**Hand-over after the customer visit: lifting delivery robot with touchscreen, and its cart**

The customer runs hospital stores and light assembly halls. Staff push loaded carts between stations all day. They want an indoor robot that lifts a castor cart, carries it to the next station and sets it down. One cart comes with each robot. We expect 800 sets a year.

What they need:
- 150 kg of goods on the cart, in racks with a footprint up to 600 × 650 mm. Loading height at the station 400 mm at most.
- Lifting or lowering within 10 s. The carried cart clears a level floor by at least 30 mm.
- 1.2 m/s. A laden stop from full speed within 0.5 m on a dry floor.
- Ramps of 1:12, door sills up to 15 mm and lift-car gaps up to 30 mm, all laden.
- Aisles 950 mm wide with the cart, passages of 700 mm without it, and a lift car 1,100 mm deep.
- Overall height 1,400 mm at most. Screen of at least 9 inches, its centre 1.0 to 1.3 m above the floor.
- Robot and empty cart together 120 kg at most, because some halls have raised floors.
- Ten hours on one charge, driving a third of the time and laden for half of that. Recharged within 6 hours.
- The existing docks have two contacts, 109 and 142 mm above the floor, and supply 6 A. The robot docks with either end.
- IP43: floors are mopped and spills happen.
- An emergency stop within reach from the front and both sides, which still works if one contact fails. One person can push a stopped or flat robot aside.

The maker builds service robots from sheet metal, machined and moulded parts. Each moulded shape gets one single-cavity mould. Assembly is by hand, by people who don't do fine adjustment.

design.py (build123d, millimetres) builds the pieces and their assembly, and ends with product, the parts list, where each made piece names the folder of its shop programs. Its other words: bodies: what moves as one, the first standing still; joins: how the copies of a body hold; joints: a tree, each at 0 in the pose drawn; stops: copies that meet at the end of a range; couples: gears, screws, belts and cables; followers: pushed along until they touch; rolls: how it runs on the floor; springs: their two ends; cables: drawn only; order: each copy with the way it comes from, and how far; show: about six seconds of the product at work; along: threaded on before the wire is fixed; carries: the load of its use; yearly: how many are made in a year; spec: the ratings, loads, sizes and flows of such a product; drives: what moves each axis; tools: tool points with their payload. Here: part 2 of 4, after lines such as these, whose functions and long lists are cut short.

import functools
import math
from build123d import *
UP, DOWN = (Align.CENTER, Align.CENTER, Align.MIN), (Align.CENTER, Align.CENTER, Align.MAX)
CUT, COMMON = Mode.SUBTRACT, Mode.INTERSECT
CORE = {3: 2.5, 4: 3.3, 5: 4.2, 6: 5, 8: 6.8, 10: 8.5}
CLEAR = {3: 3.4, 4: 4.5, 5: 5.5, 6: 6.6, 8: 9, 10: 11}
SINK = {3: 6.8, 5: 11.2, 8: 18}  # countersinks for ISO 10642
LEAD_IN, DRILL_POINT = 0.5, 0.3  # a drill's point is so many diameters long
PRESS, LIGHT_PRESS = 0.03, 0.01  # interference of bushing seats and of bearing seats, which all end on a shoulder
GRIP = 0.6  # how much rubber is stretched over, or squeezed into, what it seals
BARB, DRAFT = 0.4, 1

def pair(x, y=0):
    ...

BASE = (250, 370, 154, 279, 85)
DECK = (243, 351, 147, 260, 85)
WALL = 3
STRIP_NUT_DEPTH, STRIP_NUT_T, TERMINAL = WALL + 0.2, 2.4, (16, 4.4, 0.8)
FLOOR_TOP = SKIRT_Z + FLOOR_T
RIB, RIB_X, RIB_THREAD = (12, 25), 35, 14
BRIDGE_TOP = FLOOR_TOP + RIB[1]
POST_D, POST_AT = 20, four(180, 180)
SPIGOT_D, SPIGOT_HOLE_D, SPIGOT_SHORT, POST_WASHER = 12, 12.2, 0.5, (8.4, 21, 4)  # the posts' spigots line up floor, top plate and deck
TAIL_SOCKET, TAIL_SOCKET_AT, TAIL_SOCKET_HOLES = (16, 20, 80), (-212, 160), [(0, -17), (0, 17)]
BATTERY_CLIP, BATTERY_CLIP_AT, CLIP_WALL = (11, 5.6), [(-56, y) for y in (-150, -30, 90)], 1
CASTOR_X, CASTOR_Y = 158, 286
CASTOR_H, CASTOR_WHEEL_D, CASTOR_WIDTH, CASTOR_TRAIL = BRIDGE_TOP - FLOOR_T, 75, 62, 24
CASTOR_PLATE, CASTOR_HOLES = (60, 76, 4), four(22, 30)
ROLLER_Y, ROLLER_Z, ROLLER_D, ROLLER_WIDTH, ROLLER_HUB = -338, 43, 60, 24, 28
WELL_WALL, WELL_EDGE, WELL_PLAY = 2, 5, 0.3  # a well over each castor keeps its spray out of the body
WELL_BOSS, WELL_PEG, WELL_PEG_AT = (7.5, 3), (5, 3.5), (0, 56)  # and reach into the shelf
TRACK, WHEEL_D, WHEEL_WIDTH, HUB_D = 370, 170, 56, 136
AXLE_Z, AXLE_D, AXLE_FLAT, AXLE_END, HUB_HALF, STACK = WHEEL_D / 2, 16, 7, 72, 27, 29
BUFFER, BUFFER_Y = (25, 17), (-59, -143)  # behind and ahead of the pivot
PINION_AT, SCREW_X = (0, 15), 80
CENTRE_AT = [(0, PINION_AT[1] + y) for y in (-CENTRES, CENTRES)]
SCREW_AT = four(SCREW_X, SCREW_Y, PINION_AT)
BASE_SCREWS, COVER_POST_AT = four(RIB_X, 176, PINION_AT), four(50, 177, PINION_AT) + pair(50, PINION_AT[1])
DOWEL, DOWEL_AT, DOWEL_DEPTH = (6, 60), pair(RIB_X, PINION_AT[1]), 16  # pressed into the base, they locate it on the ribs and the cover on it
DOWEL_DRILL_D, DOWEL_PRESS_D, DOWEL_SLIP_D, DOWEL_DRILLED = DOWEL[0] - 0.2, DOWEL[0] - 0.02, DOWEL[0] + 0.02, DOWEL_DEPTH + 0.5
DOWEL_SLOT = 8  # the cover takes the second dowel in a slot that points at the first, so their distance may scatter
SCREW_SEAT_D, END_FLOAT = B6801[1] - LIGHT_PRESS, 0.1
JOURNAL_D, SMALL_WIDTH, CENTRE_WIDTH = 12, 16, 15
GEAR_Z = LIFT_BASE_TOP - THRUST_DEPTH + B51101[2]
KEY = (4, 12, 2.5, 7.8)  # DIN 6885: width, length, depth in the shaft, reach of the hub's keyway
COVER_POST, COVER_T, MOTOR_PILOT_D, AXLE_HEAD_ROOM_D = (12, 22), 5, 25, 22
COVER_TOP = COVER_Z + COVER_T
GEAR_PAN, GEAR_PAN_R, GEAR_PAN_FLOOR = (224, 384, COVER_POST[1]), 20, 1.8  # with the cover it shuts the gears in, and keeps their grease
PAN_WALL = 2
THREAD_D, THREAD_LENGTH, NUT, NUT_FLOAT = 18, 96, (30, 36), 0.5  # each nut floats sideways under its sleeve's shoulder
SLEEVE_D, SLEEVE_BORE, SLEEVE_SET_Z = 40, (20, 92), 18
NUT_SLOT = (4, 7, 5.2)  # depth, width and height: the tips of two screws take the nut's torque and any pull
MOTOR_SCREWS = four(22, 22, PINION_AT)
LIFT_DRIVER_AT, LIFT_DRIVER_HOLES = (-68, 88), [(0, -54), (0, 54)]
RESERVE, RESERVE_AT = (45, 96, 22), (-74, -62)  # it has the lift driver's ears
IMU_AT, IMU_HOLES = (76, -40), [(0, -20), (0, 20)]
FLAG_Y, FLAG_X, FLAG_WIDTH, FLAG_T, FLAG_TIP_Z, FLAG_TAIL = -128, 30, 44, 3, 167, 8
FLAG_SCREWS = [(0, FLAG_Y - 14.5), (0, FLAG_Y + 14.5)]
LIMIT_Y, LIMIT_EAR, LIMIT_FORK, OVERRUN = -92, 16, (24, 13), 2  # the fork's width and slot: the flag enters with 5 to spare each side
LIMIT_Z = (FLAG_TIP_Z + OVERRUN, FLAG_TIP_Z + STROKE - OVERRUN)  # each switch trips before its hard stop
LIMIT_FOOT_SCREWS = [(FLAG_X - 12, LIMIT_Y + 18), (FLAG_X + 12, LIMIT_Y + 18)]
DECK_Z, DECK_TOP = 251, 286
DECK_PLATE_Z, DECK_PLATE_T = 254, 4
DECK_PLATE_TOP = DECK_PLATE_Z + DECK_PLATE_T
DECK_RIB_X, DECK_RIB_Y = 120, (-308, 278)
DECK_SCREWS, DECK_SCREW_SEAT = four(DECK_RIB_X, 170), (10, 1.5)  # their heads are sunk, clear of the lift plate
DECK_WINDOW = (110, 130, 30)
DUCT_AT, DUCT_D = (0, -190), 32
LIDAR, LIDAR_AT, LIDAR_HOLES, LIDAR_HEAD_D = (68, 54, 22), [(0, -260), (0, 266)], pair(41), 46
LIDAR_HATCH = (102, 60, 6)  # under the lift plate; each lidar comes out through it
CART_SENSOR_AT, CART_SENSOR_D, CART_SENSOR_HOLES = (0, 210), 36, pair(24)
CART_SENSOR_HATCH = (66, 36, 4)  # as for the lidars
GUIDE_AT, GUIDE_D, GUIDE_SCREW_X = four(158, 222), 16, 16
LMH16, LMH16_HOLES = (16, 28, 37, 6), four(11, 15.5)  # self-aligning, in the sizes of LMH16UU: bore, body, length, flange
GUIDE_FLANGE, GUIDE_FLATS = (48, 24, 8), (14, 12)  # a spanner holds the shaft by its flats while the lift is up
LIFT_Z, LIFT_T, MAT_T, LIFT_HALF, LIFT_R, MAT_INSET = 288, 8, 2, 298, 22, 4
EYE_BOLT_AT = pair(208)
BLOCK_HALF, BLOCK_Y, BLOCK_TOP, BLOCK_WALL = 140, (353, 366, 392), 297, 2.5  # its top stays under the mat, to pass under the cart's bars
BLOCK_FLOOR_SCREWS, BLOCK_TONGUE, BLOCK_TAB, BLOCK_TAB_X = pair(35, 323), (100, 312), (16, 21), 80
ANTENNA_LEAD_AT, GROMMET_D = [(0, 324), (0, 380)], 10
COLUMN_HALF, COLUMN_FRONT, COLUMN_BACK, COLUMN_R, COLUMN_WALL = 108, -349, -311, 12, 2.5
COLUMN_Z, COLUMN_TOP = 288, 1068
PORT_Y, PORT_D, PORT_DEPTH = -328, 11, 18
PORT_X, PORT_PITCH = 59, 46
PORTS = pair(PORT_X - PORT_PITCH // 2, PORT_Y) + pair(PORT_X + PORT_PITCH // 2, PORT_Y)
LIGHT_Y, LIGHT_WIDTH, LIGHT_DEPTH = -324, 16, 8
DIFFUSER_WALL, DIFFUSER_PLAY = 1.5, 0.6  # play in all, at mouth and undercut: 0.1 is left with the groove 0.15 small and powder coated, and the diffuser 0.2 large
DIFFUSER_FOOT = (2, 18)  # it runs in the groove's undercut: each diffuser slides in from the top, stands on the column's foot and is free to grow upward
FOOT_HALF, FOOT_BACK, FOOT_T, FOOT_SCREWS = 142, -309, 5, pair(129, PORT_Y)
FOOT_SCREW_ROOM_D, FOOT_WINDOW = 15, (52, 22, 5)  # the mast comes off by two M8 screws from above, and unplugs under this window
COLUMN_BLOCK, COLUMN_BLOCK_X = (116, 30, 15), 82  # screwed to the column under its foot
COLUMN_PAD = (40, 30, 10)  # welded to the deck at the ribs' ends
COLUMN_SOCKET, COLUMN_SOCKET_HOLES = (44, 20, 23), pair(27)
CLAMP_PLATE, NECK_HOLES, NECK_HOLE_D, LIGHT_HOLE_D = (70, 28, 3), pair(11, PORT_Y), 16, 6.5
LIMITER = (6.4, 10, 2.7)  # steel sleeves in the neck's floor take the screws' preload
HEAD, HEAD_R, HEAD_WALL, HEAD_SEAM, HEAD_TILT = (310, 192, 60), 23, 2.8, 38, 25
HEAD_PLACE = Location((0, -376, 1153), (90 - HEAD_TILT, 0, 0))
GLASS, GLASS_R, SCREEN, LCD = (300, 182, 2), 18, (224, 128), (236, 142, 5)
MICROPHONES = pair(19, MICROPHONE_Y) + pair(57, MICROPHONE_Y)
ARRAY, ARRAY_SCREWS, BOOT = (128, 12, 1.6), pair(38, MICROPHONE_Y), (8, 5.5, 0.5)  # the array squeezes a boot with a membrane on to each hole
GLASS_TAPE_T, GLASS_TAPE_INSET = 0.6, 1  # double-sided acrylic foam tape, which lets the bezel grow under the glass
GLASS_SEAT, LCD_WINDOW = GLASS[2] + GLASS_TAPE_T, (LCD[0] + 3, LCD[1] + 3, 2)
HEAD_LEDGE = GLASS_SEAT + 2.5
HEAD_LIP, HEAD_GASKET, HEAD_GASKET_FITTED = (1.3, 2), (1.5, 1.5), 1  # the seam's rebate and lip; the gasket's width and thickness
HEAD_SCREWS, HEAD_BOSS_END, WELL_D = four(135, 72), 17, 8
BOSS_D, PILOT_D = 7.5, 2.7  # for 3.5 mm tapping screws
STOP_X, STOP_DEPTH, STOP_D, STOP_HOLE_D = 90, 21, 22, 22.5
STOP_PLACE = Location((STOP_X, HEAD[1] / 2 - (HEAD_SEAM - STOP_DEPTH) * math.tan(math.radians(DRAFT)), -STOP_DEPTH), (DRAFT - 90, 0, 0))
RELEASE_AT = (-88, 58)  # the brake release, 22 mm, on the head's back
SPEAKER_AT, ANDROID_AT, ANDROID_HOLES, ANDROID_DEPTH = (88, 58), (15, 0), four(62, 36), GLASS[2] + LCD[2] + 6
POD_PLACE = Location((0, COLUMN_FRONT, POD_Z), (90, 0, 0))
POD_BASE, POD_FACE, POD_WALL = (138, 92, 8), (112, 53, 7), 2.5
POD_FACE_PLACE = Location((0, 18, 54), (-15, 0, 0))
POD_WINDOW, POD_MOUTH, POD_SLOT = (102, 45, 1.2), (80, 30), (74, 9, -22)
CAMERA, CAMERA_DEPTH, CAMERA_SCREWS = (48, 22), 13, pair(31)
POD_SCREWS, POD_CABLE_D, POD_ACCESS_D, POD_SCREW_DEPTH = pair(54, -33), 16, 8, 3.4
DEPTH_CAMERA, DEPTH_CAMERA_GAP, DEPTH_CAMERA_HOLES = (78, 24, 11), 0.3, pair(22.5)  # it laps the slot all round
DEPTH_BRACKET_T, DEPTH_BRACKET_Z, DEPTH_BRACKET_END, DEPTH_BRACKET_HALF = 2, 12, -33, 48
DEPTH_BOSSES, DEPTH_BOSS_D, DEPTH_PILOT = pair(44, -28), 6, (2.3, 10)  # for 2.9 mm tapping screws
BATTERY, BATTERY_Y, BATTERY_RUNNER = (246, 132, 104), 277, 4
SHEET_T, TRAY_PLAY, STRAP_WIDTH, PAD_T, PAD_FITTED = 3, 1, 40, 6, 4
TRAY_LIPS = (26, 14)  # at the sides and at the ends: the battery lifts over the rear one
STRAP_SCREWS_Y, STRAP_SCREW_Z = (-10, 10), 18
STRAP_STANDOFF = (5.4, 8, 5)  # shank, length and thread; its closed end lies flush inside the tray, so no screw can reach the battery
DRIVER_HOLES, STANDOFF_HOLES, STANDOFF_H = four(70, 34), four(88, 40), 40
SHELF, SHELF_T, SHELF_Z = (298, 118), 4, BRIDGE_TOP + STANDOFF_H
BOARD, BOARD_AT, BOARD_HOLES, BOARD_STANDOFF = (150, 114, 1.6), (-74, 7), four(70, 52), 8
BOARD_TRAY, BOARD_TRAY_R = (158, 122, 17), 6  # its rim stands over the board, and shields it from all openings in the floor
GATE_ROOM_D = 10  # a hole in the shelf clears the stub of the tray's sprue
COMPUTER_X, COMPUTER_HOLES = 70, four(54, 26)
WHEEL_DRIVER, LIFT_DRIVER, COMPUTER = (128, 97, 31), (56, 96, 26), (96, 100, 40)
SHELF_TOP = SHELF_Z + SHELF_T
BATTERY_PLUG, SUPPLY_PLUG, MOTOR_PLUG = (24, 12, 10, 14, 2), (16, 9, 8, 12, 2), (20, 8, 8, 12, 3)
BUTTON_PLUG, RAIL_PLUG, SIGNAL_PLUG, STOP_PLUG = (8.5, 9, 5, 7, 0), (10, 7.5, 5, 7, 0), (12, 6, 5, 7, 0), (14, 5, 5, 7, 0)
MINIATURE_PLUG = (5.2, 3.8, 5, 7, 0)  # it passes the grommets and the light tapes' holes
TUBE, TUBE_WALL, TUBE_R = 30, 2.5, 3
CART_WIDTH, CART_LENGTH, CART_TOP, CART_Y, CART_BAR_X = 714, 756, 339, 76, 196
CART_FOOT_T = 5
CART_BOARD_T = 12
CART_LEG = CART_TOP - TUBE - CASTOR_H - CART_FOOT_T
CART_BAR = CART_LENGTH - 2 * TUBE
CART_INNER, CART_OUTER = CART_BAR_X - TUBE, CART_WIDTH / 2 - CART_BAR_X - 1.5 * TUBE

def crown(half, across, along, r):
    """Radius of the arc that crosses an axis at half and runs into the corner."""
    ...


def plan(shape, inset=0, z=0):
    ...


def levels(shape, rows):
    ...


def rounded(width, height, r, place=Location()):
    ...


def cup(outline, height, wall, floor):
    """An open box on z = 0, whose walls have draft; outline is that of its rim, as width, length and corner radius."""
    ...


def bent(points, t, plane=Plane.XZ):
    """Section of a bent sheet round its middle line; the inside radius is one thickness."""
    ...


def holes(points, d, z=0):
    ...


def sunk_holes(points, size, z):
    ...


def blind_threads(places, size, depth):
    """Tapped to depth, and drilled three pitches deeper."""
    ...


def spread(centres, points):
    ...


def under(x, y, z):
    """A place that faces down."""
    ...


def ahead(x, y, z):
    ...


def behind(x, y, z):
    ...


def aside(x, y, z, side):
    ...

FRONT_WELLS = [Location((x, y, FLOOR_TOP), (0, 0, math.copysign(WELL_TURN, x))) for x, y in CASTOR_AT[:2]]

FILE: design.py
COVER_TAPS = {3: spread([IMU_AT], IMU_HOLES), 4: spread([LIFT_DRIVER_AT, RESERVE_AT], LIFT_DRIVER_HOLES) + LIMIT_FOOT_SCREWS}


def dowel_slot():
    with BuildSketch() as slot:
        with Locations(DOWEL_AT[1]):
            SlotOverall(DOWEL_SLOT, DOWEL_SLIP_D)
    return slot.sketch


def drilled_gear_cover():
    with BuildPart() as cover:
        extrude(rounded(*GEAR_PAN[:2], GEAR_PAN_R, Pos(*PINION_AT)), COVER_T)
        holes(SCREW_AT, NUT[0] + 2)
        holes(CENTRE_AT, AXLE_HEAD_ROOM_D)
        with Locations((*PINION_AT, COVER_T)):
            CounterSinkHole(MOTOR_PILOT_D / 2, MOTOR_PILOT_D / 2 + LEAD_IN, counter_sink_angle=90)  # with the dowels it sets the pinion's mesh
        holes(DOWEL_AT[:1], DOWEL_SLIP_D)
        holes(COVER_POST_AT, CLEAR[6])
        holes(MOTOR_SCREWS, CLEAR[4])
        for size, points in COVER_TAPS.items():
            holes(points, size)
    return cover.part


def make_gear_cover():
    with BuildPart() as cover:
        add(drilled_gear_cover())
        extrude(dowel_slot(), COVER_T, mode=CUT)
    return cover.part


SLEEVE_LENGTH, SLEEVE_SEAT_D, SLEEVE_THREAD = LIFT_Z - COVER_TOP, NUT[0] + 2 * NUT_FLOAT, (8, 20)
SLEEVE_SETS = [aside(s * SLEEVE_D / 2, 0, SLEEVE_SET_Z, s) for s in (-1, 1)]


def make_nut_sleeve():
    with BuildPart() as sleeve:
        Cylinder(SLEEVE_D / 2, SLEEVE_LENGTH, align=UP)
        chamfer(sleeve.edges().filter_by(GeomType.CIRCLE), LEAD_IN)
        with Locations(under(0, 0, 0)):
            CounterBoreHole(SLEEVE_BORE[0] / 2, SLEEVE_SEAT_D / 2, NUT[1] + 1, SLEEVE_BORE[1])
            Cone(SLEEVE_SEAT_D / 2, SLEEVE_SEAT_D / 2 + LEAD_IN, LEAD_IN, align=DOWN, mode=CUT)
        blind_threads([Pos(0, 0, SLEEVE_LENGTH)], *SLEEVE_THREAD)
        with Locations(SLEEVE_SETS):
            Hole(5 / 2, SLEEVE_D / 4)
    return sleeve.part


def make_guide_flange():
    with BuildPart() as flange:
        extrude(rounded(*GUIDE_FLANGE[:2], 8), GUIDE_FLANGE[2])
        holes([(0, 0)], CLEAR[8])
        holes(pair(GUIDE_SCREW_X), 5)
    return flange.part


def lift_outline(inset):
    with BuildSketch() as sketch:
        add(plan(DECK, 1 + inset))
        Rectangle(2 * BASE[0], 2 * (LIFT_HALF - inset), mode=COMMON)
        fillet(sketch.vertices().filter_by(lambda v: abs(v.Y) > LIFT_HALF - inset - 0.1), LIFT_R - inset)
    return sketch.sketch


GUIDE_SCREWS = spread(GUIDE_AT, pair(GUIDE_SCREW_X))
LIFT_SINKS = {8: SCREW_AT, 5: GUIDE_SCREWS, 3: FLAG_SCREWS}


def make_lift_plate():
    with BuildPart() as plate:
        extrude(lift_outline(0), LIFT_T)
        for size, points in LIFT_SINKS.items():
            sunk_holes(points, size, LIFT_T)
        holes(GUIDE_AT, 15)  # room for the guide shafts' screw heads
        holes([CART_SENSOR_AT], CART_SENSOR_D)
        holes(EYE_BOLT_AT, 8)
    return plate.part


def make_lift_mat():
    with BuildPart() as mat:
        extrude(lift_outline(MAT_INSET), MAT_T)
        for size, points in LIFT_SINKS.items():
            holes(points, math.ceil(SINK[size] + 0.5))  # the screws come out through the mat
        holes(EYE_BOLT_AT + GUIDE_AT, 10)
        holes([CART_SENSOR_AT], CART_SENSOR_D + 4)
    return mat.part


def make_limit_flag():
    z = -FLAG_T / 2
    with BuildPart() as flag:
        extrude(bent([(-FLAG_TAIL, z), (FLAG_X, z), (FLAG_X, FLAG_TIP_Z - LIFT_Z)], FLAG_T), FLAG_WIDTH / 2, both=True)
        holes([(x, y - FLAG_Y) for x, y in FLAG_SCREWS], 3)
    return flag.part


LIMIT_SCREWS = [Location((FLAG_X + x, LIMIT_Y, z), (90, 0, 0)) for z in LIMIT_Z for x in (-LIMIT_EAR, LIMIT_EAR)]
LIMIT_PLACE = Pos(FLAG_X, LIMIT_Y, COVER_TOP)


def make_switch_bracket():
    m = SHEET_T / 2
    with BuildPart() as bracket:
        extrude(bent([(m, LIMIT_Z[1] + 8 - COVER_TOP), (m, m), (26, m)], SHEET_T, Plane.YZ), LIMIT_EAR + 6, both=True)
        holes([(x - FLAG_X, y - LIMIT_Y) for x, y in LIMIT_FOOT_SCREWS], CLEAR[4])
        with Locations([LIMIT_PLACE.inverse() * place for place in LIMIT_SCREWS]):
            Hole(3 / 2)
    return bracket.part


# Deck

COLUMN_SOCKET_SCREWS = spread([(0, PORT_Y)], COLUMN_SOCKET_HOLES)
DECK_TAPS = {4: spread(GUIDE_AT, LMH16_HOLES) + BLOCK_FLOOR_SCREWS, 3: spread([CART_SENSOR_AT], CART_SENSOR_HOLES) + spread(LIDAR_AT, LIDAR_HOLES) + COLUMN_SOCKET_SCREWS}


def make_deck_plate():
    with BuildPart() as plate:
        extrude(plan(DECK, WALL + 2), DECK_PLATE_T)
        with BuildSketch():
            with Locations((0, 10)):
                RectangleRounded(*DECK_WINDOW)
            with Locations(pair(178)):
                RectangleRounded(76, 2 * DECK_WINDOW[1], 20)
            with Locations((FLAG_X, FLAG_Y)):
                RectangleRounded(12, FLAG_WIDTH + 8, 3)
        extrude(amount=DECK_PLATE_T, mode=CUT)
        holes(POST_AT, SPIGOT_HOLE_D)
        holes(FOOT_SCREWS, CLEAR[8])
        holes(SCREW_AT, SLEEVE_D + 4)
        holes(GUIDE_AT, LMH16[1] + 0.4)
        holes([DUCT_AT], DUCT_D)
        holes(LIDAR_AT, LIDAR_HEAD_D + 2)
        holes(ANTENNA_LEAD_AT[:1], GROMMET_D)
        for size, points in DECK_TAPS.items():
            holes(points, size)
    return plate.part


DECK_RIB_THREADS = [(0, y) for x, y in DECK_SCREWS if x > 0]


def make_deck_rib():
    with BuildPart() as rib:
        with Locations((0, sum(DECK_RIB_Y) / 2)):
            Box(RIB[0], DECK_RIB_Y[1] - DECK_RIB_Y[0], RIB[1], align=UP)
        blind_threads([(x, y, RIB[1]) for x, y in DECK_RIB_THREADS], 4, RIB_THREAD)
    return rib.part


COLUMN_BLOCK_Y, COLUMN_PAD_Y = FOOT_BACK - COLUMN_BLOCK[1] / 2, DECK_RIB_Y[0] - COLUMN_PAD[1] / 2
COLUMN_BLOCK_Z = DECK_PLATE_TOP + COLUMN_PAD[2]
BLOCK_HOLES = [(x - COLUMN_BLOCK_X, y - COLUMN_BLOCK_Y) for x, y in PORTS if x > 0]
BLOCK_BOLT = (FOOT_SCREWS[1][0] - COLUMN_BLOCK_X, PORT_Y - COLUMN_BLOCK_Y)
PAD_THREAD = (FOOT_SCREWS[1][0] - DECK_RIB_X, PORT_Y - COLUMN_PAD_Y)


def make_column_block():
    with BuildPart() as block:
        Box(*COLUMN_BLOCK)
        holes(BLOCK_HOLES, CLEAR[6])
        holes([BLOCK_BOLT], CLEAR[8])
    return block.part


def make_column_pad():
    with BuildPart() as pad:
        Box(*COLUMN_PAD)
        holes([PAD_THREAD], 8)
    return pad.part


def make_deck_cover():
    inside = DECK_TOP - WALL
    with BuildPart() as cover:
        loft(levels(DECK, [(DECK_Z, 0), (DECK_TOP - 1, 0.6), (DECK_TOP, 1.6)]), ruled=True)
        loft(levels(DECK, [(DECK_Z - 1, WALL), (inside, WALL + 0.6)]), mode=CUT)
        with BuildSketch(Plane.XY.offset(inside)):
            with Locations(SCREW_AT):
                Circle(SLEEVE_D / 2 + 2)
            with Locations(GUIDE_AT):
                RectangleRounded(GUIDE_FLANGE[0] + 4, GUIDE_FLANGE[1] + 4, 10)  # it keeps a loose flange from turning
            with Locations(POST_AT):
                Circle(POST_WASHER[1] / 2 + 1)
            with Locations(CART_SENSOR_AT):
                RectangleRounded(*CART_SENSOR_HATCH)
            with Locations(LIDAR_AT):
                RectangleRounded(*LIDAR_HATCH)
            with Locations(((FLAG_X - FLAG_TAIL) / 2, FLAG_Y)):
                RectangleRounded(FLAG_X + FLAG_TAIL + 12, FLAG_WIDTH + 8, 3)
            with Locations((0, FOOT_BACK + 0.5)):
                Rectangle(2 * FOOT_HALF + 1, 60, align=(Align.CENTER, Align.MAX))
        extrude(amount=WALL, mode=CUT)
        with Locations((0, DECK[1], DECK_PLATE_Z)):
            Box(BLOCK_TONGUE[0] + 2, 20, 10, align=DOWN, mode=CUT)
        with Locations([(x, y, DECK_TOP) for x, y in DECK_SCREWS]):
            CounterBoreHole(CLEAR[4] / 2, DECK_SCREW_SEAT[0] / 2, DECK_SCREW_SEAT[1])
    return cover.part


def block_outline(inset, z):
    front, end, back = BLOCK_Y
    x = BLOCK_HALF - inset
    with BuildSketch(Plane.XY.offset(z)) as sketch:
        with BuildLine():
            Polyline((-x, end - inset), (-x, front + inset), (x, front + inset), (x, end - inset))
            ThreePointArc((x, end - inset), (0, back - inset), (-x, end - inset))
        make_face()
        fillet(sketch.vertices(), max(4 - inset, 1))
    return sketch.sketch


BLOCK_SCREWS = [Location((x, BLOCK_Y[0] + 0.1, DECK_PLATE_Z + 12), (90, 0, 0)) for x in (-BLOCK_TAB_X, BLOCK_TAB_X)]
BLOCK_FLOOR_PLACE = Pos(0, 0, DECK_PLATE_Z - SHEET_T)
TAB_THREADS = [BLOCK_FLOOR_PLACE.inverse() * place * Pos(0, 0, -BLOCK_WALL - 0.2) for place in BLOCK_SCREWS]


def moulded_block():
    ceiling = BLOCK_TOP - BLOCK_WALL
    with BuildPart() as block:
        loft([block_outline(0, DECK_PLATE_Z), block_outline(0.6, BLOCK_TOP)])
        loft([block_outline(BLOCK_WALL, DECK_PLATE_Z), block_outline(BLOCK_WALL + 0.6, ceiling)], mode=CUT)
    return block.part


def make_rear_block():
    with BuildPart() as block:
        add(moulded_block())
        with Locations(BLOCK_SCREWS):
            Hole(CLEAR[3] / 2, 2 * BLOCK_WALL)
    return block.part


def make_block_floor():
    y, m = TAB_THREADS[0].position.Y + SHEET_T / 2, SHEET_T / 2
    with BuildPart() as floor:
        extrude(block_outline(0, 0), SHEET_T)
        with Locations((0, BLOCK_TONGUE[1])):
            Box(BLOCK_TONGUE[0], BLOCK_Y[0] - BLOCK_TONGUE[1], SHEET_T, align=(Align.CENTER, Align.MIN, Align.MIN))
        with Locations(pair(BLOCK_TAB_X, BLOCK_Y[0])):
            Box(BLOCK_TAB[0] + 2 * SHEET_T, 22, SHEET_T, align=UP, mode=CUT)
        for x in (-BLOCK_TAB_X, BLOCK_TAB_X):
            extrude(bent([(y, BLOCK_TAB[1]), (y, m), (y + 10, m)], SHEET_T, Plane.YZ.offset(x)), BLOCK_TAB[0] / 2, both=True)
        with Locations(TAB_THREADS):
            Hole(3 / 2, SHEET_T + 1)
        holes(BLOCK_FLOOR_SCREWS, CLEAR[4])
        holes(ANTENNA_LEAD_AT, GROMMET_D)
    return floor.part


# Column

def column_outline(inset=0):
    """The front follows the deck's crown."""
    r = crown(DECK[1], DECK[3], DECK[2], DECK[4])
    with BuildSketch() as sketch:
        with Locations((0, COLUMN_BACK - inset)):
            Rectangle(2 * (COLUMN_HALF - inset), 60, align=(Align.CENTER, Align.MAX))
        with Locations((0, COLUMN_FRONT + r)):
            Circle(r - inset, mode=COMMON)
        fillet(sketch.vertices().group_by(Axis.Y)[0], COLUMN_R - inset)
        fillet(sketch.vertices().group_by(Axis.Y)[-1], 3 - inset)
    return sketch.sketch


def column_section():
    undercut, undercut_width = (size + DIFFUSER_PLAY for size in DIFFUSER_FOOT)
    with BuildSketch() as chambers:
        add(column_outline(COLUMN_WALL))
        with Locations(pair(COLUMN_HALF, LIGHT_Y + 5)):
            Rectangle(2 * (LIGHT_DEPTH + COLUMN_WALL), undercut_width + 2 * COLUMN_WALL + 10, mode=CUT)
        with Locations(PORTS):
            Rectangle(COLUMN_WALL, 60, mode=CUT)
            Circle(PORT_D / 2, mode=CUT)
    with BuildSketch() as section:
        add(column_outline())
        add(chambers.sketch, mode=CUT)
        with Locations(pair(COLUMN_HALF, LIGHT_Y)):
            Rectangle(2 * LIGHT_DEPTH, LIGHT_WIDTH, mode=CUT)
        with Locations(pair(COLUMN_HALF - LIGHT_DEPTH + undercut / 2, LIGHT_Y)):
            Rectangle(undercut, undercut_width, mode=CUT)
        with Locations(PORTS):
            Circle(CORE[6] / 2, mode=CUT)
    return section.face()


COLUMN_LENGTH = COLUMN_TOP - COLUMN_Z
POD_ACCESS = [POD_PLACE * under(x, y, COLUMN_FRONT - COLUMN_BACK) for x, y in POD_SCREWS]


def make_column():
    with BuildPart() as column:
        extrude(column_section(), COLUMN_LENGTH, dir=(0, 0, 1))
        with Locations([(x, y, z) for x, y in PORTS for z in (0, COLUMN_LENGTH)]):
            Hole(6 / 2, PORT_DEPTH)
        with Locations(Pos(0, 0, -COLUMN_Z) * POD_PLACE):
            Hole(POD_CABLE_D / 2, 10)
            holes(POD_SCREWS, 4)
        with Locations([Pos(0, 0, -COLUMN_Z) * place for place in POD_ACCESS]):
            Hole(POD_ACCESS_D / 2, 2 * COLUMN_WALL)
    return column.part


def diffuser_section():
    width = LIGHT_WIDTH - DIFFUSER_PLAY
    with BuildSketch() as section:
        Rectangle(LIGHT_DEPTH, width, align=(Align.MIN, Align.CENTER))
        Rectangle(*DIFFUSER_FOOT, align=(Align.MIN, Align.CENTER))
        Rectangle(LIGHT_DEPTH - DIFFUSER_WALL, width - 2 * DIFFUSER_WALL, align=(Align.MIN, Align.CENTER), mode=CUT)
    return section.face()


def make_diffuser():
    with BuildPart() as diffuser:
        extrude(diffuser_section(), COLUMN_LENGTH - 1, dir=(0, 0, 1))
    return diffuser.part


def make_column_foot():
    with BuildPart() as foot:
        with BuildSketch() as sketch:
            add(plan(DECK, 0.6))
            with Locations((0, FOOT_BACK)):
                Rectangle(2 * FOOT_HALF, 60, align=(Align.CENTER, Align.MAX), mode=COMMON)
            fillet(sketch.vertices(), 2)
            with Locations((0, PORT_Y)):
                RectangleRounded(*FOOT_WINDOW, mode=CUT)
        extrude(amount=FOOT_T)
        holes(PORTS, CLEAR[6])
        holes(FOOT_SCREWS, FOOT_SCREW_ROOM_D)
    return foot.part


def make_head_clamp():
    with BuildPart() as plate:
        extrude(rounded(*CLAMP_PLATE[:2], 3), CLAMP_PLATE[2])
        holes(pair(PORT_PITCH / 2), CLEAR[6])
    return plate.part


# Head

def head_outline(inset, depth):
    return rounded(HEAD[0] - 2 * inset, HEAD[1] - 2 * inset, HEAD_R - inset, Pos(0, 0, -depth))


ARRAY_DEPTH = HEAD_LEDGE + BOOT[1] - BOOT[2]


def moulded_bezel():
    ledge = HEAD_LEDGE
    with BuildPart() as bezel:
        extrude(head_outline(0, HEAD_SEAM), HEAD_SEAM, taper=DRAFT)
        fillet(bezel.edges().group_by(Axis.Z)[-1], 3)
        extrude(head_outline(HEAD_WALL, HEAD_SEAM), HEAD_SEAM - ledge, taper=DRAFT, mode=CUT)
        extrude(head_outline(HEAD_LIP[0], HEAD_SEAM), HEAD_LIP[1] + HEAD_GASKET_FITTED, mode=CUT)
        extrude(rounded(GLASS[0] + 1, GLASS[1] + 1, GLASS_R + 0.5), -GLASS_SEAT, mode=CUT)
        extrude(rounded(*LCD_WINDOW), -ledge, mode=CUT)
        holes(MICROPHONES, 2.5)
        with BuildSketch(Plane.XY.offset(-HEAD_BOSS_END)):
            with Locations(HEAD_SCREWS):
                Circle(BOSS_D / 2)
        extrude(amount=HEAD_BOSS_END - ledge, taper=-DRAFT)
        with Locations([under(x, y, -HEAD_BOSS_END) for x, y in HEAD_SCREWS]):
            Hole(PILOT_D / 2, HEAD_BOSS_END - ledge)
        with BuildSketch(Plane.XY.offset(-ARRAY_DEPTH)):
            with Locations(ARRAY_SCREWS):
                Circle(2.3)
        extrude(amount=ARRAY_DEPTH - ledge, taper=-DRAFT)
        with Locations([under(x, y, -ARRAY_DEPTH) for x, y in ARRAY_SCREWS]):
            Hole(1.7 / 2, 5.5)
    return bezel.part


def make_head_bezel():
    with BuildPart() as bezel:
        add(moulded_bezel())
        with Locations(STOP_PLACE * Pos(0, 0, 1)):
            Hole(STOP_HOLE_D / 2, HEAD_WALL + 2)
    return bezel.part


def make_glass_tape():
    inset = GLASS_TAPE_INSET
    with BuildPart() as tape:
        extrude(rounded(GLASS[0] - 2 * inset, GLASS[1] - 2 * inset, GLASS_R - inset), GLASS_TAPE_T)
        extrude(rounded(LCD_WINDOW[0] + 2 * inset, LCD_WINDOW[1] + 2 * inset, LCD_WINDOW[2] + inset), GLASS_TAPE_T, mode=CUT)
        holes(MICROPHONES, 4)
    return tape.part


def make_head_gasket():
    with BuildPart() as gasket:
        extrude(head_outline(HEAD_LIP[0], 0), HEAD_GASKET[1])
        extrude(head_outline(HEAD_LIP[0] + HEAD_GASKET[0], 0), HEAD_GASKET[1], mode=CUT)
    return gasket.part


def neck(inset):
    """The wedge between the head's back and the column's top."""
    corner = HEAD_PLACE.inverse() * Pos(0, COLUMN_BACK - inset, COLUMN_TOP + inset)
    with BuildPart() as wedge:
        extrude(rounded(2 * (COLUMN_HALF - inset), 150, 3, Pos(0, 0, 6 - HEAD[2])), -50, taper=DRAFT)
        with Locations(corner):
            Box(HEAD[0], 100, 200, align=(Align.CENTER, Align.MAX, Align.MIN), mode=COMMON)
    return wedge.part


NECK_DRILLS = [(PORTS, LIMITER[1] + 0.2), (NECK_HOLES, NECK_HOLE_D), (pair(COLUMN_HALF - LIGHT_DEPTH + 0.5, LIGHT_Y), LIGHT_HOLE_D)]
GRILLE = [(SPEAKER_AT[0] + r * math.cos(math.radians(a)), SPEAKER_AT[1] + r * math.sin(math.radians(a))) for r, step in ((0, 360), (7, 60), (14, 30)) for a in range(0, 360, step)]


def moulded_head_back():
    depth = HEAD[2] - HEAD_SEAM
    with BuildPart() as room:
        extrude(head_outline(HEAD_WALL, HEAD_SEAM), HEAD_WALL - depth, taper=DRAFT)
        fillet(room.edges().group_by(Axis.Z)[0], 7 - HEAD_WALL)
        add(neck(HEAD_WALL))
    with BuildPart() as back:
        extrude(head_outline(0, HEAD_SEAM), -depth, taper=DRAFT)
        fillet(back.edges().group_by(Axis.Z)[0], 7)
        add(neck(0))
        add(room.part, mode=CUT)
        extrude(head_outline(HEAD_LIP[0] + 0.2, HEAD_SEAM), HEAD_LIP[1])
        extrude(head_outline(HEAD_WALL, HEAD_SEAM), HEAD_LIP[1], mode=CUT)
        with BuildSketch(Plane.XY.offset(-HEAD_BOSS_END)):
            with Locations(HEAD_SCREWS):
                Circle(WELL_D / 2 + 2)
        extrude(amount=1 + HEAD_BOSS_END - HEAD[2], taper=-DRAFT)
        with BuildSketch(Plane.XY.offset(-HEAD_BOSS_END - HEAD_WALL)):
            with Locations(HEAD_SCREWS):
                Circle(WELL_D / 2)
        extrude(amount=HEAD_BOSS_END - HEAD[2], taper=-DRAFT, mode=CUT)
        holes(HEAD_SCREWS, 4)
        holes([RELEASE_AT], STOP_HOLE_D)
        holes(GRILLE, 3)
    return back.part


def make_head_back():
    with BuildPart() as back:
        add(moulded_head_back())
        for points, d in NECK_DRILLS:
            with Locations([HEAD_PLACE.inverse() * Pos(x, y, COLUMN_TOP) for x, y in points]):
                Hole(d / 2, HEAD_WALL + 1)
    return back.part


# Camera pod

def pod_body(inset=0):
    base = rounded(POD_BASE[0] - 2 * inset, POD_BASE[1] - 2.2 * inset, POD_BASE[2] - inset, Pos(0, 0.1 * inset, -3))
    face = rounded(POD_FACE[0] - 1.6 * inset, POD_FACE[1] - 1.6 * inset, POD_FACE[2] - inset, POD_FACE_PLACE * Pos(0, -0.2 * inset, -inset))
    return Solid.make_loft([base.outer_wire(), face.outer_wire()], ruled=True)


def column_crown(lift=0):
    """What lies behind the column's front, as the pod sees it."""
    r = crown(DECK[1], DECK[3], DECK[2], DECK[4])
    return Solid.make_cylinder(r + lift, 400, Plane((0, -200, -r), x_dir=(1, 0, 0), z_dir=(0, 1, 0)))


def make_pod():
    with BuildPart() as bosses:
        with BuildSketch(Plane.XY.offset(-2)):
            with Locations(POD_SCREWS):
                Circle(BOSS_D / 2)
        extrude(amount=30, taper=-DRAFT)
        holes(POD_SCREWS, PILOT_D)
        with BuildSketch(Plane.XY.offset(DEPTH_BRACKET_Z)):
            with Locations(DEPTH_BOSSES):
                Circle(DEPTH_BOSS_D / 2)
        extrude(amount=24, taper=-DRAFT)
        with Locations([under(x, y, DEPTH_BRACKET_Z) for x, y in DEPTH_BOSSES]):
            Hole(DEPTH_PILOT[0] / 2, DEPTH_PILOT[1])
        add(pod_body(1), mode=COMMON)
    with BuildPart() as pod:
        add(pod_body())
        fillet(pod.faces().sort_by(Axis.Z)[-1].edges(), 2)
        add(pod_body(POD_WALL), mode=CUT)
        add(bosses.part)
        with BuildSketch(Plane.XY.offset(20)):
            with Locations((0, POD_FACE_PLACE.position.Y - 0.3)):
                RectangleRounded(POD_MOUTH[0] + 6, POD_MOUTH[1] + 5, 4)
            with Locations((0, POD_SLOT[2])):
                RectangleRounded(*POD_SLOT[:2], 2)
        extrude(amount=45, taper=-DRAFT, mode=CUT)
        add(column_crown(), mode=CUT)
    return pod.part


def pod_floor():
    """The place of the depth camera's face, behind the pod's slot; its z points inward, and its y to the rear."""
    face = pod_body(POD_WALL).faces().filter_by(lambda f: abs(f.center().X) < 1).sort_by(Axis.Y)[0]
    inward = -face.normal_at()
    along = inward.cross(Vector(1, 0, 0))
    middle = face.center() + along * (POD_SLOT[2] - face.center().Y) / along.Y
    return Location(Plane(middle + inward * DEPTH_CAMERA_GAP, x_dir=(1, 0, 0), z_dir=inward))


DEPTH_PLACE = pod_floor()

DEPTH_SCREWS = [DEPTH_PLACE * Pos(x, y, DEPTH_CAMERA[2] + DEPTH_BRACKET_T) for x, y in DEPTH_CAMERA_HOLES]


def make_depth_bracket():
    """Its bend sets the camera's aim."""
    m, along = DEPTH_BRACKET_T / 2, Plane(DEPTH_PLACE).y_dir
    tip = (DEPTH_PLACE * Pos(0, -6, DEPTH_CAMERA[2] + m)).position
    knee = tip + along * (DEPTH_BRACKET_Z - m - tip.Z) / along.Z
    with BuildPart() as bracket:
        extrude(bent([(DEPTH_BRACKET_END, knee.Z), (knee.Y, knee.Z), (tip.Y, tip.Z)], DEPTH_BRACKET_T, Plane.YZ), DEPTH_BRACKET_HALF, both=True)
        with Locations([(x, y, DEPTH_BRACKET_Z) for x, y in DEPTH_BOSSES]):
            Hole(3.2 / 2, DEPTH_BRACKET_T + 1)
        with Locations(DEPTH_SCREWS):
            Hole(3.2 / 2, DEPTH_BRACKET_T + 1)
    return bracket.part


def funnel(grow):
    return [rounded(POD_MOUTH[0] + 2 * grow, POD_MOUTH[1] + 2 * grow, 3 + grow, Pos(0, 0, POD_WINDOW[2] if not grow else 0)),
            rounded(CAMERA[0] + 1 + 2 * grow, CAMERA[1] + 1 + 2 * grow, 4 + grow, Pos(0, 0, 3 - CAMERA_DEPTH))]


def make_pod_window():
    with BuildPart() as window:
        extrude(rounded(*POD_WINDOW[:2], 5), POD_WINDOW[2])
        loft(funnel(1.4))
        with BuildSketch(Plane.XY.offset(-CAMERA_DEPTH)):
            with Locations(CAMERA_SCREWS):
                Circle(2.3)
        extrude(amount=CAMERA_DEPTH, taper=-DRAFT)
        loft(funnel(0), mode=CUT)
        with Locations([under(x, y, -CAMERA_DEPTH) for x, y in CAMERA_SCREWS]):
            Hole(1.7 / 2, 5.5)
    return window.part


# Battery and electronics mounts

TRAY_X, TRAY_Y = (size / 2 + TRAY_PLAY + SHEET_T / 2 for size in BATTERY[:2])
BATTERY_TOP = SHEET_T + BATTERY_RUNNER + BATTERY[2]
STRAP_X = TRAY_X - SHEET_T / 2 + STRAP_STANDOFF[1]
TRAY_HOLES = spread([(0, CASTOR_Y - BATTERY_Y)], DRIVER_HOLES)


def strap_screws(x):
    return [Location((s * x, y, STRAP_SCREW_Z), (0, s * 90, 0)) for s in (-1, 1) for y in STRAP_SCREWS_Y]


def make_battery_tray():
    m = SHEET_T / 2
    with BuildPart() as tray:
        for half, other, lip, plane in zip((TRAY_X, TRAY_Y), (TRAY_Y, TRAY_X), TRAY_LIPS, (Plane.XZ, Plane.YZ)):
            extrude(bent([(-half, lip), (-half, m), (half, m), (half, lip)], SHEET_T, plane), other - 3 * SHEET_T, both=True)
        holes(TRAY_HOLES, CLEAR[4])
        with Locations(strap_screws(TRAY_X)):
            Hole(STRAP_STANDOFF[0] / 2, SHEET_T)
    return tray.part


def make_battery_strap():
    x, top, low = STRAP_X + SHEET_T / 2, BATTERY_TOP + PAD_FITTED + SHEET_T / 2, STRAP_SCREW_Z - 8
    with BuildPart() as strap:
        extrude(bent([(-x, low), (-x, top), (x, top), (x, low)], SHEET_T), STRAP_WIDTH / 2, both=True)
        with Locations(strap_screws(x)):
            Hole(CLEAR[3] / 2, SHEET_T)
    return strap.part


def make_battery_pad():
    with BuildPart() as pad:
        extrude(rounded(BATTERY[0] - 30, STRAP_WIDTH - 4, 4), PAD_T)
    return pad.part


BOARD_SCREWS, COMPUTER_SCREWS = spread([BOARD_AT], BOARD_HOLES), spread([(COMPUTER_X, 0)], COMPUTER_HOLES)


def make_shelf():
    with BuildPart() as shelf:
        extrude(rounded(*SHELF, 5, Pos(0, BOARD_AT[1])), SHELF_T)
        holes(STANDOFF_HOLES, CLEAR[4])
        holes(BOARD_SCREWS, 3)
        holes([BOARD_AT], GATE_ROOM_D)
        holes(COMPUTER_SCREWS, 4)
        holes([tuple((Pos(0, CASTOR_Y) * well * Pos(*WELL_PEG_AT)).position)[:2] for well in FRONT_WELLS], WELL_PEG[0] + 2 * WELL_PLAY)
    return shelf.part


def make_board_tray():
    with BuildPart() as tray:
        add(cup((*BOARD_TRAY[:2], BOARD_TRAY_R), BOARD_TRAY[2], PAN_WALL, PAN_WALL))
        with BuildSketch(Plane.XY.offset(BOARD_STANDOFF)):
            with Locations(BOARD_HOLES):
                Circle(BOSS_D / 2)
        extrude(amount=PAN_WALL - BOARD_STANDOFF, taper=-DRAFT)
        holes(BOARD_HOLES, CLEAR[3])
        holes([(x - BOARD_AT[0], y - BOARD_AT[1]) for x, y in STANDOFF_HOLES if x < 0], 9)  # for the heads of the shelf's screws
    return tray.part


def make_power_board():
    with BuildPart() as board:
        extrude(rounded(*BOARD[:2], 3), BOARD[2])
        holes(BOARD_HOLES, 3.2)
    return board.part


# Cart

def tube(length, mitred=False):
    """Square tube along x; a mitred one is longest at -y."""
    with BuildPart() as bar:
        with BuildSketch(Plane.YZ):
            RectangleRounded(TUBE, TUBE, TUBE_R)
            RectangleRounded(TUBE - 2 * TUBE_WALL, TUBE - 2 * TUBE_WALL, TUBE_R - TUBE_WALL, mode=CUT)
        extrude(amount=length / 2, both=True)
        if mitred:
            with BuildSketch():
                Trapezoid(length, TUBE, 45)
            extrude(amount=TUBE, both=True, mode=COMMON)
    return bar.part


def make_cart_end_rail():
    return tube(CART_WIDTH, True)


def make_cart_side_rail():
    return tube(CART_LENGTH, True)


def make_cart_bar():
    return tube(CART_BAR)


def make_cart_inner_cross_bar():
    return tube(CART_INNER)


def make_cart_outer_cross_bar():
    return tube(CART_OUTER)


def make_cart_board():
    """Takes racks on separate feet, which would stand over the frame's openings."""
    with BuildPart() as board:
        extrude(rounded(CART_WIDTH, CART_LENGTH, TUBE_R), CART_BOARD_T)
    return board.part


def make_cart_leg():
    return tube(CART_LEG)


def make_cart_foot():
    with BuildPart() as foot:
        extrude(rounded(*CASTOR_PLATE[:2], 2), CART_FOOT_T)
        holes(CASTOR_HOLES, CLEAR[5])
        holes([(0, 0)], 8)  # vents the leg
    return foot.part


# Standard parts

def ring(bore, outside, height, z=0):
    with BuildPart() as part:
        with Locations((0, 0, z)):
            Cylinder(outside / 2, height, align=UP)
        Hole(bore / 2)
    return part.part


@functools.cache
def screw(kind, d, length):
    with BuildPart() as part:
        Cylinder(d / 2, length, align=DOWN)
        if kind == "cap":
            Cylinder({4: 7, 5: 8.5, 6: 10, 8: 13}[d] / 2, d, align=UP)
        elif kind == "sunk":
            Cone(d / 2, 1.12 * d, 0.62 * d, align=DOWN)
        else:
            head, high = {"button": (1.9 * d if d < 6 else 1.75 * d, 0.55 * d), "tapping": (1.88 * d, 0.8 * d)}[kind]
            Cylinder(head / 2, high, align=UP)
            fillet(part.edges().group_by(Axis.Z)[-1], 0.8 * high)
        with BuildSketch(Plane.XY.offset(part.part.bounding_box().max.Z)):
            RegularPolygon(0.3 * d, 6)
        extrude(amount=-0.35 * d, mode=CUT)
    return part.part


def hexagon(bore, flats, height):
    with BuildPart() as nut:
        with BuildSketch():
            RegularPolygon(flats / 2, 6, major_radius=False)
            Circle(bore / 2, mode=CUT)
        extrude(amount=height)
    return nut.part


def make_standoff(size, flats, height, stud):
    with BuildPart() as standoff:
        with BuildSketch():
            RegularPolygon(flats / 2, 6, major_radius=False)
        extrude(amount=height)
        Cylinder(size / 2, stud, align=DOWN)
        with Locations((0, 0, height)):
            Hole(size / 2, min(height - 2, 10))
    return standoff.part


def make_blind_standoff():
    """Its open end is z = 0."""
    d, length, deep = STRAP_STANDOFF
    with BuildPart() as standoff:
        Cylinder(d / 2, length, align=DOWN)
        chamfer(standoff.edges().group_by(Axis.Z)[-1], 0.3)
        Hole(3 / 2, deep)
    return standoff.part


def make_stud():
    with BuildPart() as stud:
        Cylinder(3 / 2, 15, align=UP)
    return stud.part


def make_ring_terminal():
    length, barrel, t = TERMINAL
    with BuildPart() as terminal:
        Cylinder(3.5, t, align=UP)
        Box(length / 2 + 1, 3, t, align=(Align.MIN, Align.CENTER, Align.MIN))
        with Locations(aside(length, 0, barrel / 2 + 0.2, 1)):
            Cylinder(barrel / 2, length / 2, align=DOWN)
        Hole(1.6)
    return terminal.part


def make_clip(width, height):
    """A latching loop on an adhesive base."""
    with BuildPart() as clip:
        Box(width + 2 * CLIP_WALL, 16, height + 2 * CLIP_WALL, align=UP)
        with Locations((0, 0, CLIP_WALL)):
            Box(width, 16, height, align=UP, mode=CUT)
    return clip.part


def make_key():
    with BuildPart() as key:
        with BuildSketch(Plane.YZ.offset(JOURNAL_D / 2 - KEY[2])):
            with Locations((0, SMALL_WIDTH / 2)):
                SlotOverall(KEY[1], KEY[0], rotation=90)
        extrude(amount=KEY[0])
    return key.part


def keyed_shaft(below, above):
    """Journal for a small gear, whose underside is z = 0, and the thicker shaft over it."""
    key = make_key()
    with BuildPart() as shaft:
        with Locations((0, 0, SMALL_WIDTH)):
            Cylinder(JOURNAL_D / 2, SMALL_WIDTH + below, align=DOWN)
            Cylinder(THREAD_D / 2, above, align=UP)
        chamfer(shaft.edges().group_by(Axis.Z)[0] + shaft.edges().group_by(Axis.Z)[-1], LEAD_IN)
        add(key, mode=CUT)
        with Locations(under(0, 0, -below)):
            Hole(5 / 2, 12)
    return shaft.part


JOURNAL_END = GEAR_Z - BRIDGE_TOP + END_FLOAT


def make_lead_nut():
    with BuildPart() as nut:
        Cylinder(NUT[0] / 2, NUT[1], align=UP)
        Hole(THREAD_D / 2 + 0.05)
        chamfer(nut.edges().filter_by(GeomType.CIRCLE), LEAD_IN)
        with Locations([(s * NUT[0] / 2, 0, SLEEVE_SET_Z - 1) for s in (-1, 1)]):
            Box(2 * NUT_SLOT[0], *NUT_SLOT[1:], mode=CUT)
    return nut.part


def make_dowel():
    with BuildPart() as dowel:
        Cylinder(DOWEL[0] / 2, DOWEL[1], align=UP)
        chamfer(dowel.edges().filter_by(GeomType.CIRCLE), 0.6)
    return dowel.part


def flanged_bush(size, flange):
    """Its flange stands on z = 0."""
    bore, outside, length = size
    with BuildPart() as bush:
        Cylinder((outside + PRESS) / 2, length - flange[1], align=DOWN)
        chamfer(bush.edges().group_by(Axis.Z)[0], LEAD_IN)
        Cylinder(flange[0] / 2, flange[1], align=UP)
        Hole(bore / 2)
    return bush.part


def shoulder_screw(d, length, size, thread_length, head):
    across, high, key = head
    with BuildPart() as pivot:
        Cylinder(d / 2 - 0.02, length, align=DOWN)
        chamfer(pivot.edges().group_by(Axis.Z)[0], 0.3)
        Cylinder(size / 2, length + thread_length, align=DOWN)
        Cylinder(across / 2, high, align=UP)
        with BuildSketch(Plane.XY.offset(high)):
            RegularPolygon(key / 2, 6, major_radius=False)
        extrude(amount=1 - key, mode=CUT)
    return pivot.part


def make_buffer():
    with BuildPart() as buffer:
        Cylinder(BUFFER[0] / 2, BUFFER[1], align=UP)
        Cylinder(6 / 2, 6, align=DOWN)
    return buffer.part


def make_guide_bushing():
    bore, body, length, flange = LMH16
    with BuildPart() as bushing:
        with BuildSketch():
            Circle(48 / 2)
            Rectangle(34, 48, mode=COMMON)
        extrude(amount=flange)
        Cylinder(body / 2, length - flange, align=DOWN)
        Hole(bore / 2 + 0.01)
        holes(LMH16_HOLES, CLEAR[4])
    return bushing.part


# Bought units

def make_hub_stator():
    """Axle, wound stator, brake and encoder; z points outward, and the flat lies at -x."""
    with BuildPart() as stator:
        with Locations((0, 0, HUB_HALF - 3)):
            Cylinder(17 / 2, 2 * HUB_HALF - 1, align=DOWN)
            Cylinder(AXLE_D / 2, AXLE_END + HUB_HALF - 3, align=DOWN)
        with BuildSketch():
            Circle(41)
            with PolarLocations(49, 27):
                RectangleRounded(19, 7, 1.5)
        extrude(amount=STACK / 2, both=True)
        add(ring(52, 64, STACK / 2, 2), mode=CUT)
        with Locations((-AXLE_FLAT, 0, -AXLE_END)):
            Box(4, AXLE_D, 34, align=(Align.MAX, Align.CENTER, Align.MIN), mode=CUT)
        with Locations(under(0, 0, -AXLE_END)):
            Hole(4.5, 6)
    return stator.part


def make_hub_rotor():
    r, h = HUB_D / 2, HUB_HALF
    with BuildPart() as rotor:
        with BuildSketch(Plane.XZ):
            Polygon((0, h), (r, h), (r, 5 - h), (r - 5, 5 - h), (r - 5, 11 - h), (59.2, 11 - h), (59.2, h - 11), (r - 5, h - 11),
                    (r - 5, h - 4), (21, h - 4), (21, h - 12), (17.5, h - 12), (17.5, h - 2), (0, h - 2), align=None)
        revolve(axis=Axis.Z)
        with PolarLocations(42, 6):
            with Locations((0, 0, h)):
                Hole(11, 1.5)
    return rotor.part


def make_hub_cover():
    r, h = HUB_D / 2, HUB_HALF
    with BuildPart() as cover:
        with BuildSketch(Plane.XZ):
            Polygon((9, -h), (r, -h), (r, 5 - h), (21, 5 - h), (21, 12 - h), (17.5, 12 - h), (17.5, 2 - h), (9, 2 - h), align=None)
        revolve(axis=Axis.Z)
    return cover.part


def make_tyre():
    with BuildPart() as tyre:
        Cylinder(WHEEL_D / 2, WHEEL_WIDTH)
        fillet(tyre.edges().filter_by(GeomType.CIRCLE), 10)
        Hole(HUB_D / 2)
    return tyre.part


def make_castor_plate():
    """Castors have their origin on the floor under the swivel; the wheels trail at +y."""
    with BuildPart() as plate:
        extrude(rounded(*CASTOR_PLATE[:2], 2, Pos(0, 0, CASTOR_H)), -CASTOR_PLATE[2])
        with Locations((0, 0, CASTOR_H)):
            Cylinder(19, 9, align=DOWN)
            Cylinder(7, 22, align=DOWN)
        holes(CASTOR_HOLES, CLEAR[5], CASTOR_H)
    return plate.part


def make_castor_fork(pedal=False):
    r, race = CASTOR_WHEEL_D / 2, CASTOR_H - 9
    with BuildPart() as fork:
        with BuildSketch(Plane.YZ):
            with Locations((CASTOR_TRAIL, r)):
                Circle(r + 4)
            Polygon((-20, 58), (-20, race - 4), (22, race - 4), (36, 76), (CASTOR_TRAIL, r), align=None)
            Polygon((-40, 62), (-40, -10), (80, -10), (80, 66), (56, 66), (CASTOR_TRAIL, 48), align=None, mode=CUT)
        extrude(amount=CASTOR_WIDTH / 2, both=True)
        with BuildSketch(Plane.XY.offset(r)):
            with Locations((0, 20)):
                SlotOverall(110, CASTOR_WIDTH + 1, rotation=90)
        extrude(amount=CASTOR_H, mode=COMMON)
        with BuildSketch(Plane.XZ):
            Polygon((0, 64), (30, 64), (35, 70), (35, 78), (33, 79), (33, 81), (35, 82), (35, race - 5), (30, race), (0, race), align=None)
        revolve(axis=Axis.Z)
        with Locations(Location((0, CASTOR_TRAIL, r), (0, 90, 0))):
            Cylinder(r + 1.5, CASTOR_WIDTH + 2, mode=CUT)
            Cylinder(r - 4, 7)
        with Locations((0, CASTOR_TRAIL - 12, r)):
            Box(7, 30, 44, align=UP)
        with Locations(Location((0, CASTOR_TRAIL, r), (0, 90, 0))):
            Hole(6.05)
        with Locations((0, 0, CASTOR_H)):
            Hole(7.05, 22.5)
        if pedal:
            with Locations(Location((0, 38, 84), (-15, 0, 0))):
                Box(30, 36, 7)
    return fork.part


def make_castor_wheels():
    r, half = CASTOR_WHEEL_D / 2, CASTOR_WIDTH / 2
    with BuildPart() as wheels:
        with BuildSketch(Plane.XY.shift_origin((0, CASTOR_TRAIL, 0)).offset(r)) as sketch:
            with Locations(pair(half / 2 + 2)):
                Rectangle(half - 4, r, align=(Align.CENTER, Align.MIN))
            fillet(sketch.vertices().group_by(Axis.Y)[-1], 6)
            Rectangle(CASTOR_WIDTH, 6, align=(Align.CENTER, Align.MIN))
            with Locations(pair(half, r - 10)):
                Rectangle(3, 1.5, mode=CUT)
        revolve(axis=Axis((0, CASTOR_TRAIL, r), (1, 0, 0)))
        with Locations([(x, CASTOR_TRAIL, r + z) for x in (-half, half) for z in (-9, 9)]):
            Box(2, 2 * (r - 13), 1.2, mode=CUT)
    return wheels.part


def make_roller():
    with BuildPart() as roller:
        Cylinder(ROLLER_D / 2, ROLLER_WIDTH)
        fillet(roller.edges().filter_by(GeomType.CIRCLE), 5)
        with Locations((0, 0, -ROLLER_WIDTH / 2), (0, 0, ROLLER_WIDTH / 2)):
            Hole(18, 3)
        Hole(6.05)
    return roller.part


def make_roller_hub():
    with BuildPart() as hub:
        Cylinder(6, ROLLER_HUB)
        with Locations((0, 0, ROLLER_HUB / 2 - 2.4), (0, 0, 2.4 - ROLLER_HUB / 2)):
            Cylinder(8, 4.8)
        Hole(4.1)
    return hub.part


def make_gearmotor():
    with BuildPart() as motor:
        extrude(rounded(58, 60, 6), 58)
        with Locations(behind(8, 30, 30)):
            Cylinder(26, 6, align=UP)
            with Locations((0, 0, 6)):
                Cylinder(28.5, 96, align=UP)
        Cylinder(MOTOR_PILOT_D / 2 - 0.01, 2, align=DOWN)
        with Locations(under(0, 0, -2)):
            Hole(THREAD_D / 2 + 0.05, 30)
        with Locations([under(x - PINION_AT[0], y - PINION_AT[1], 0) for x, y in MOTOR_SCREWS]):
            Hole(4 / 2, 10)
    return motor.part


def make_plug(size, play=0):
    """Keyed by two cut corners and latched by a barb; its shoulder is z = 0."""
    width, thick, inside, outside, contacts = size
    with BuildPart() as plug:
        with BuildSketch() as sketch:
            Rectangle(width - 1.6 + play, thick - 1.6 + play)
            chamfer(sketch.vertices().group_by(Axis.X)[-1], thick / 5)
            if contacts:
                with GridLocations((width - 2) / contacts, 0, contacts, 1):
                    Circle((0.4 * thick - play) / 2, mode=CUT)
        extrude(amount=-inside)
        with BuildSketch(Plane.YZ):
            side = (thick - 1.6 + play) / 2
            Polygon((0, -2), (0, -4), (side, -4), (side + BARB, -2), align=None)
        extrude(amount=1.5 + play, both=True)
        extrude(rounded(width, thick, 1), outside)
    return plug.part


def row(place, pitch, **plugs):
    return {name: (size, place * Pos((k - (len(plugs) - 1) / 2) * pitch, 0)) for k, (name, size) in enumerate(plugs.items())}


S, M = SIGNAL_PLUG, MINIATURE_PLUG
BATTERY_OUTLET, BATTERY_DATA = (ahead(x, -BATTERY[1] / 2 - 5, 80) * Rot(0, 0, 90) for x in (-113, 113))
HOSTS = {"Battery": Pos(0, BATTERY_Y, BRIDGE_TOP + SHEET_T), "Wheel driver": Pos(0, -CASTOR_Y, BRIDGE_TOP),
         "Lift driver": Pos(*LIFT_DRIVER_AT, COVER_TOP), "Navigation computer": Pos(COMPUTER_X, -CASTOR_Y, SHELF_TOP),
         "Android board": HEAD_PLACE * under(*ANDROID_AT, -ANDROID_DEPTH), "Tail socket": Pos(*TAIL_SOCKET_AT, FLOOR_TOP),
         "Column socket": Pos(0, PORT_Y, DECK_PLATE_TOP)}
SOCKETS = {
    "Battery": row(BATTERY_OUTLET, 0, power=BATTERY_PLUG) | row(BATTERY_DATA, 0, data=S),
    "Wheel driver": row(behind(0, WHEEL_DRIVER[1] / 2, 14), 24, right=MOTOR_PLUG, supply=SUPPLY_PLUG, brakes=STOP_PLUG, bus=S, left=MOTOR_PLUG),
    "Lift driver": row(Location((0, 0, LIFT_DRIVER[2]), (0, 0, 90)), 30, motor=MOTOR_PLUG, supply=SUPPLY_PLUG, bus=S)
                   | row(ahead(0, -LIFT_DRIVER[1] / 2, 16), 16, upper=S, enable=STOP_PLUG, lower=S),
    "Navigation computer": row(behind(0, COMPUTER[1] / 2, 10), 16, supply=RAIL_PLUG, board=S, wheels=S, lift=S, inertial=S)
                           | row(behind(0, COMPUTER[1] / 2, 25), 16, head=S, front=S, rear=S, antenna=M, battery=S),
    "Android board": row(Pos(0, 33, 8.6), 18, supply=RAIL_PLUG, link=S, colour=S, depth=S)
                     | row(Pos(0, -33, 8.6), 18, right=M, microphones=S, display=S, speaker=S, left=M),
    "Tail socket": row(behind(0, TAIL_SOCKET[1] / 2, 54) * Rot(0, 0, -90), 18, charge=SUPPLY_PLUG, receiver=S, button=BUTTON_PLUG),
    "Column socket": {name: (size, place * Rot(0, 0, 90)) for name, (size, place)
                      in row(Pos(0, 0, COLUMN_SOCKET[2]), 11, supply=RAIL_PLUG, link=S, release=BUTTON_PLUG, stop=STOP_PLUG).items()},
}


def sockets(host):
    for size, place in SOCKETS.get(host, {}).values():
        add(make_plug(size, 0.06).moved(place), mode=CUT)


def plugged(size):
    return [(host, HOSTS[host] * place) for host in SOCKETS for kind, place in SOCKETS[host].values() if kind == size]


def boxed(size, ears, bore, ear_t=3, fins=0):
    """A cased unit on z = 0 with its mounting ears."""
    with BuildPart() as unit:
        extrude(rounded(*size[:2], 3), size[2])
        with BuildSketch():
            with Locations(ears):
                RectangleRounded(14, 14, 3)
        extrude(amount=ear_t)
        if fins:
            with Locations((0, 0, size[2])):
                with GridLocations(size[0] / (fins + 1), 0, fins, 1):
                    Box(4, size[1], 5, align=DOWN, mode=CUT)
        holes(ears, bore)
    return unit.part


def make_wheel_driver():
    with BuildPart() as driver:
        add(boxed(WHEEL_DRIVER, DRIVER_HOLES, CLEAR[4], fins=11))
        sockets("Wheel driver")
    return driver.part


def make_lift_driver():
    with BuildPart() as driver:
        add(boxed(LIFT_DRIVER, LIFT_DRIVER_HOLES, CLEAR[4]))
        with Locations([(x, y, LIFT_DRIVER[2]) for x, y in pair(13) + pair(21)]):
            Box(4, LIFT_DRIVER[1], 5, align=DOWN, mode=CUT)
        sockets("Lift driver")
    return driver.part


def make_computer():
    with BuildPart() as computer:
        add(boxed(COMPUTER, COMPUTER_HOLES, CLEAR[4], fins=9))
        sockets("Navigation computer")
        with Locations((0, -40), (0, 40)):
            Box(100, 20, 3, align=UP, mode=CUT)
    return computer.part


def make_tail_socket():
    with BuildPart() as socket:
        add(boxed(TAIL_SOCKET, TAIL_SOCKET_HOLES, CLEAR[4]))
        Box(14, 2 * TAIL_SOCKET_HOLES[1][1] - 8, 3, align=UP)
        sockets("Tail socket")
    return socket.part


def make_column_socket():
    with BuildPart() as socket:
        add(boxed(COLUMN_SOCKET, COLUMN_SOCKET_HOLES, CLEAR[3]))
        sockets("Column socket")
    return socket.part


def make_battery():
    with BuildPart() as battery:
        extrude(rounded(*BATTERY[:2], 6, Pos(0, 0, BATTERY_RUNNER)), BATTERY[2])
        with Locations(pair(95) + [(0, 0)]):
            Box(16, BATTERY[1] - 16, BATTERY_RUNNER, align=UP)
        with Locations(BATTERY_OUTLET):
            Box(32, 18, 14, align=DOWN)
        with Locations(BATTERY_DATA):
            Box(20, 12, 10, align=DOWN)
        sockets("Battery")
    return battery.part


def make_lidar():
    with BuildPart() as lidar:
        add(boxed(LIDAR, LIDAR_HOLES, CLEAR[3]))
        Cylinder(LIDAR_HEAD_D / 2, 22, align=DOWN)
    return lidar.part


def make_cart_sensor():
    with BuildPart() as sensor:
        add(boxed((36, 30, 12), CART_SENSOR_HOLES, CLEAR[3]))
        Cylinder(15, 27, align=UP)
    return sensor.part


def make_limit_switch():
    """Its fork points along z."""
    with BuildPart() as switch:
        Box(2 * LIMIT_EAR + 7, 7, 3, align=UP)
        Box(LIMIT_FORK[0], 7, 22, align=UP)
        with Locations((0, 0, 11)):
            Box(LIMIT_FORK[1], 7, 11, align=UP, mode=CUT)
        holes(pair(LIMIT_EAR), CLEAR[3])
    return switch.part


def panel_part(d, length, head, high):
    """A round part that goes through a panel, whose face is z = 0."""
    with BuildPart() as part:
        Cylinder(d / 2, length, align=DOWN)
        Cylinder(head / 2, high, align=UP)
        chamfer(part.edges().group_by(Axis.Z)[0] + part.edges().group_by(Axis.Z)[-1], 0.4)
    return part.part


def push_in(d, length, head, wall):
    """A rubber-bodied part for a hole of d; its bead springs out behind the wall."""
    with BuildPart() as part:
        add(panel_part(d + GRIP / 2, length, head, 0.8))
        with Locations((0, 0, -wall - 0.1)):
            Cone(d / 2, d / 2 + 2 * BARB, 2, align=DOWN)
    return part.part


def make_cable_bushing():
    with BuildPart() as bushing:
        Cylinder(DUCT_D / 2, 30, align=DOWN)
        Cylinder(DUCT_D / 2 + 2, 1.5, align=UP)
        with Locations((0, 0, -DECK_PLATE_T)):
            Cone(DUCT_D / 2, DUCT_D / 2 + BARB, 2, align=DOWN)
        Hole(DUCT_D / 2 - 1.5)
    return bushing.part


def make_grommet():
    with BuildPart() as grommet:
        Cylinder(GROMMET_D / 2 + 0.2, SHEET_T + DECK_PLATE_T, align=UP)
        Cylinder(GROMMET_D / 2 + 2, 1.5, align=DOWN)
        Hole(3)
    return grommet.part


def make_stop_button():
    with BuildPart() as button:
        with BuildSketch(Plane.XZ) as sketch:
            Polygon((0, -32), (10, -32), (10, -14), (STOP_D / 2, -14), (STOP_D / 2, 0), (14, 0), (14, 2), (11, 2), (11, 6),
                    (16, 6), (16, 13), (0, 13), align=None)
            fillet(sketch.vertices().sort_by_distance((16, 13))[0], 5)
        revolve(axis=Axis.Z)
    return button.part
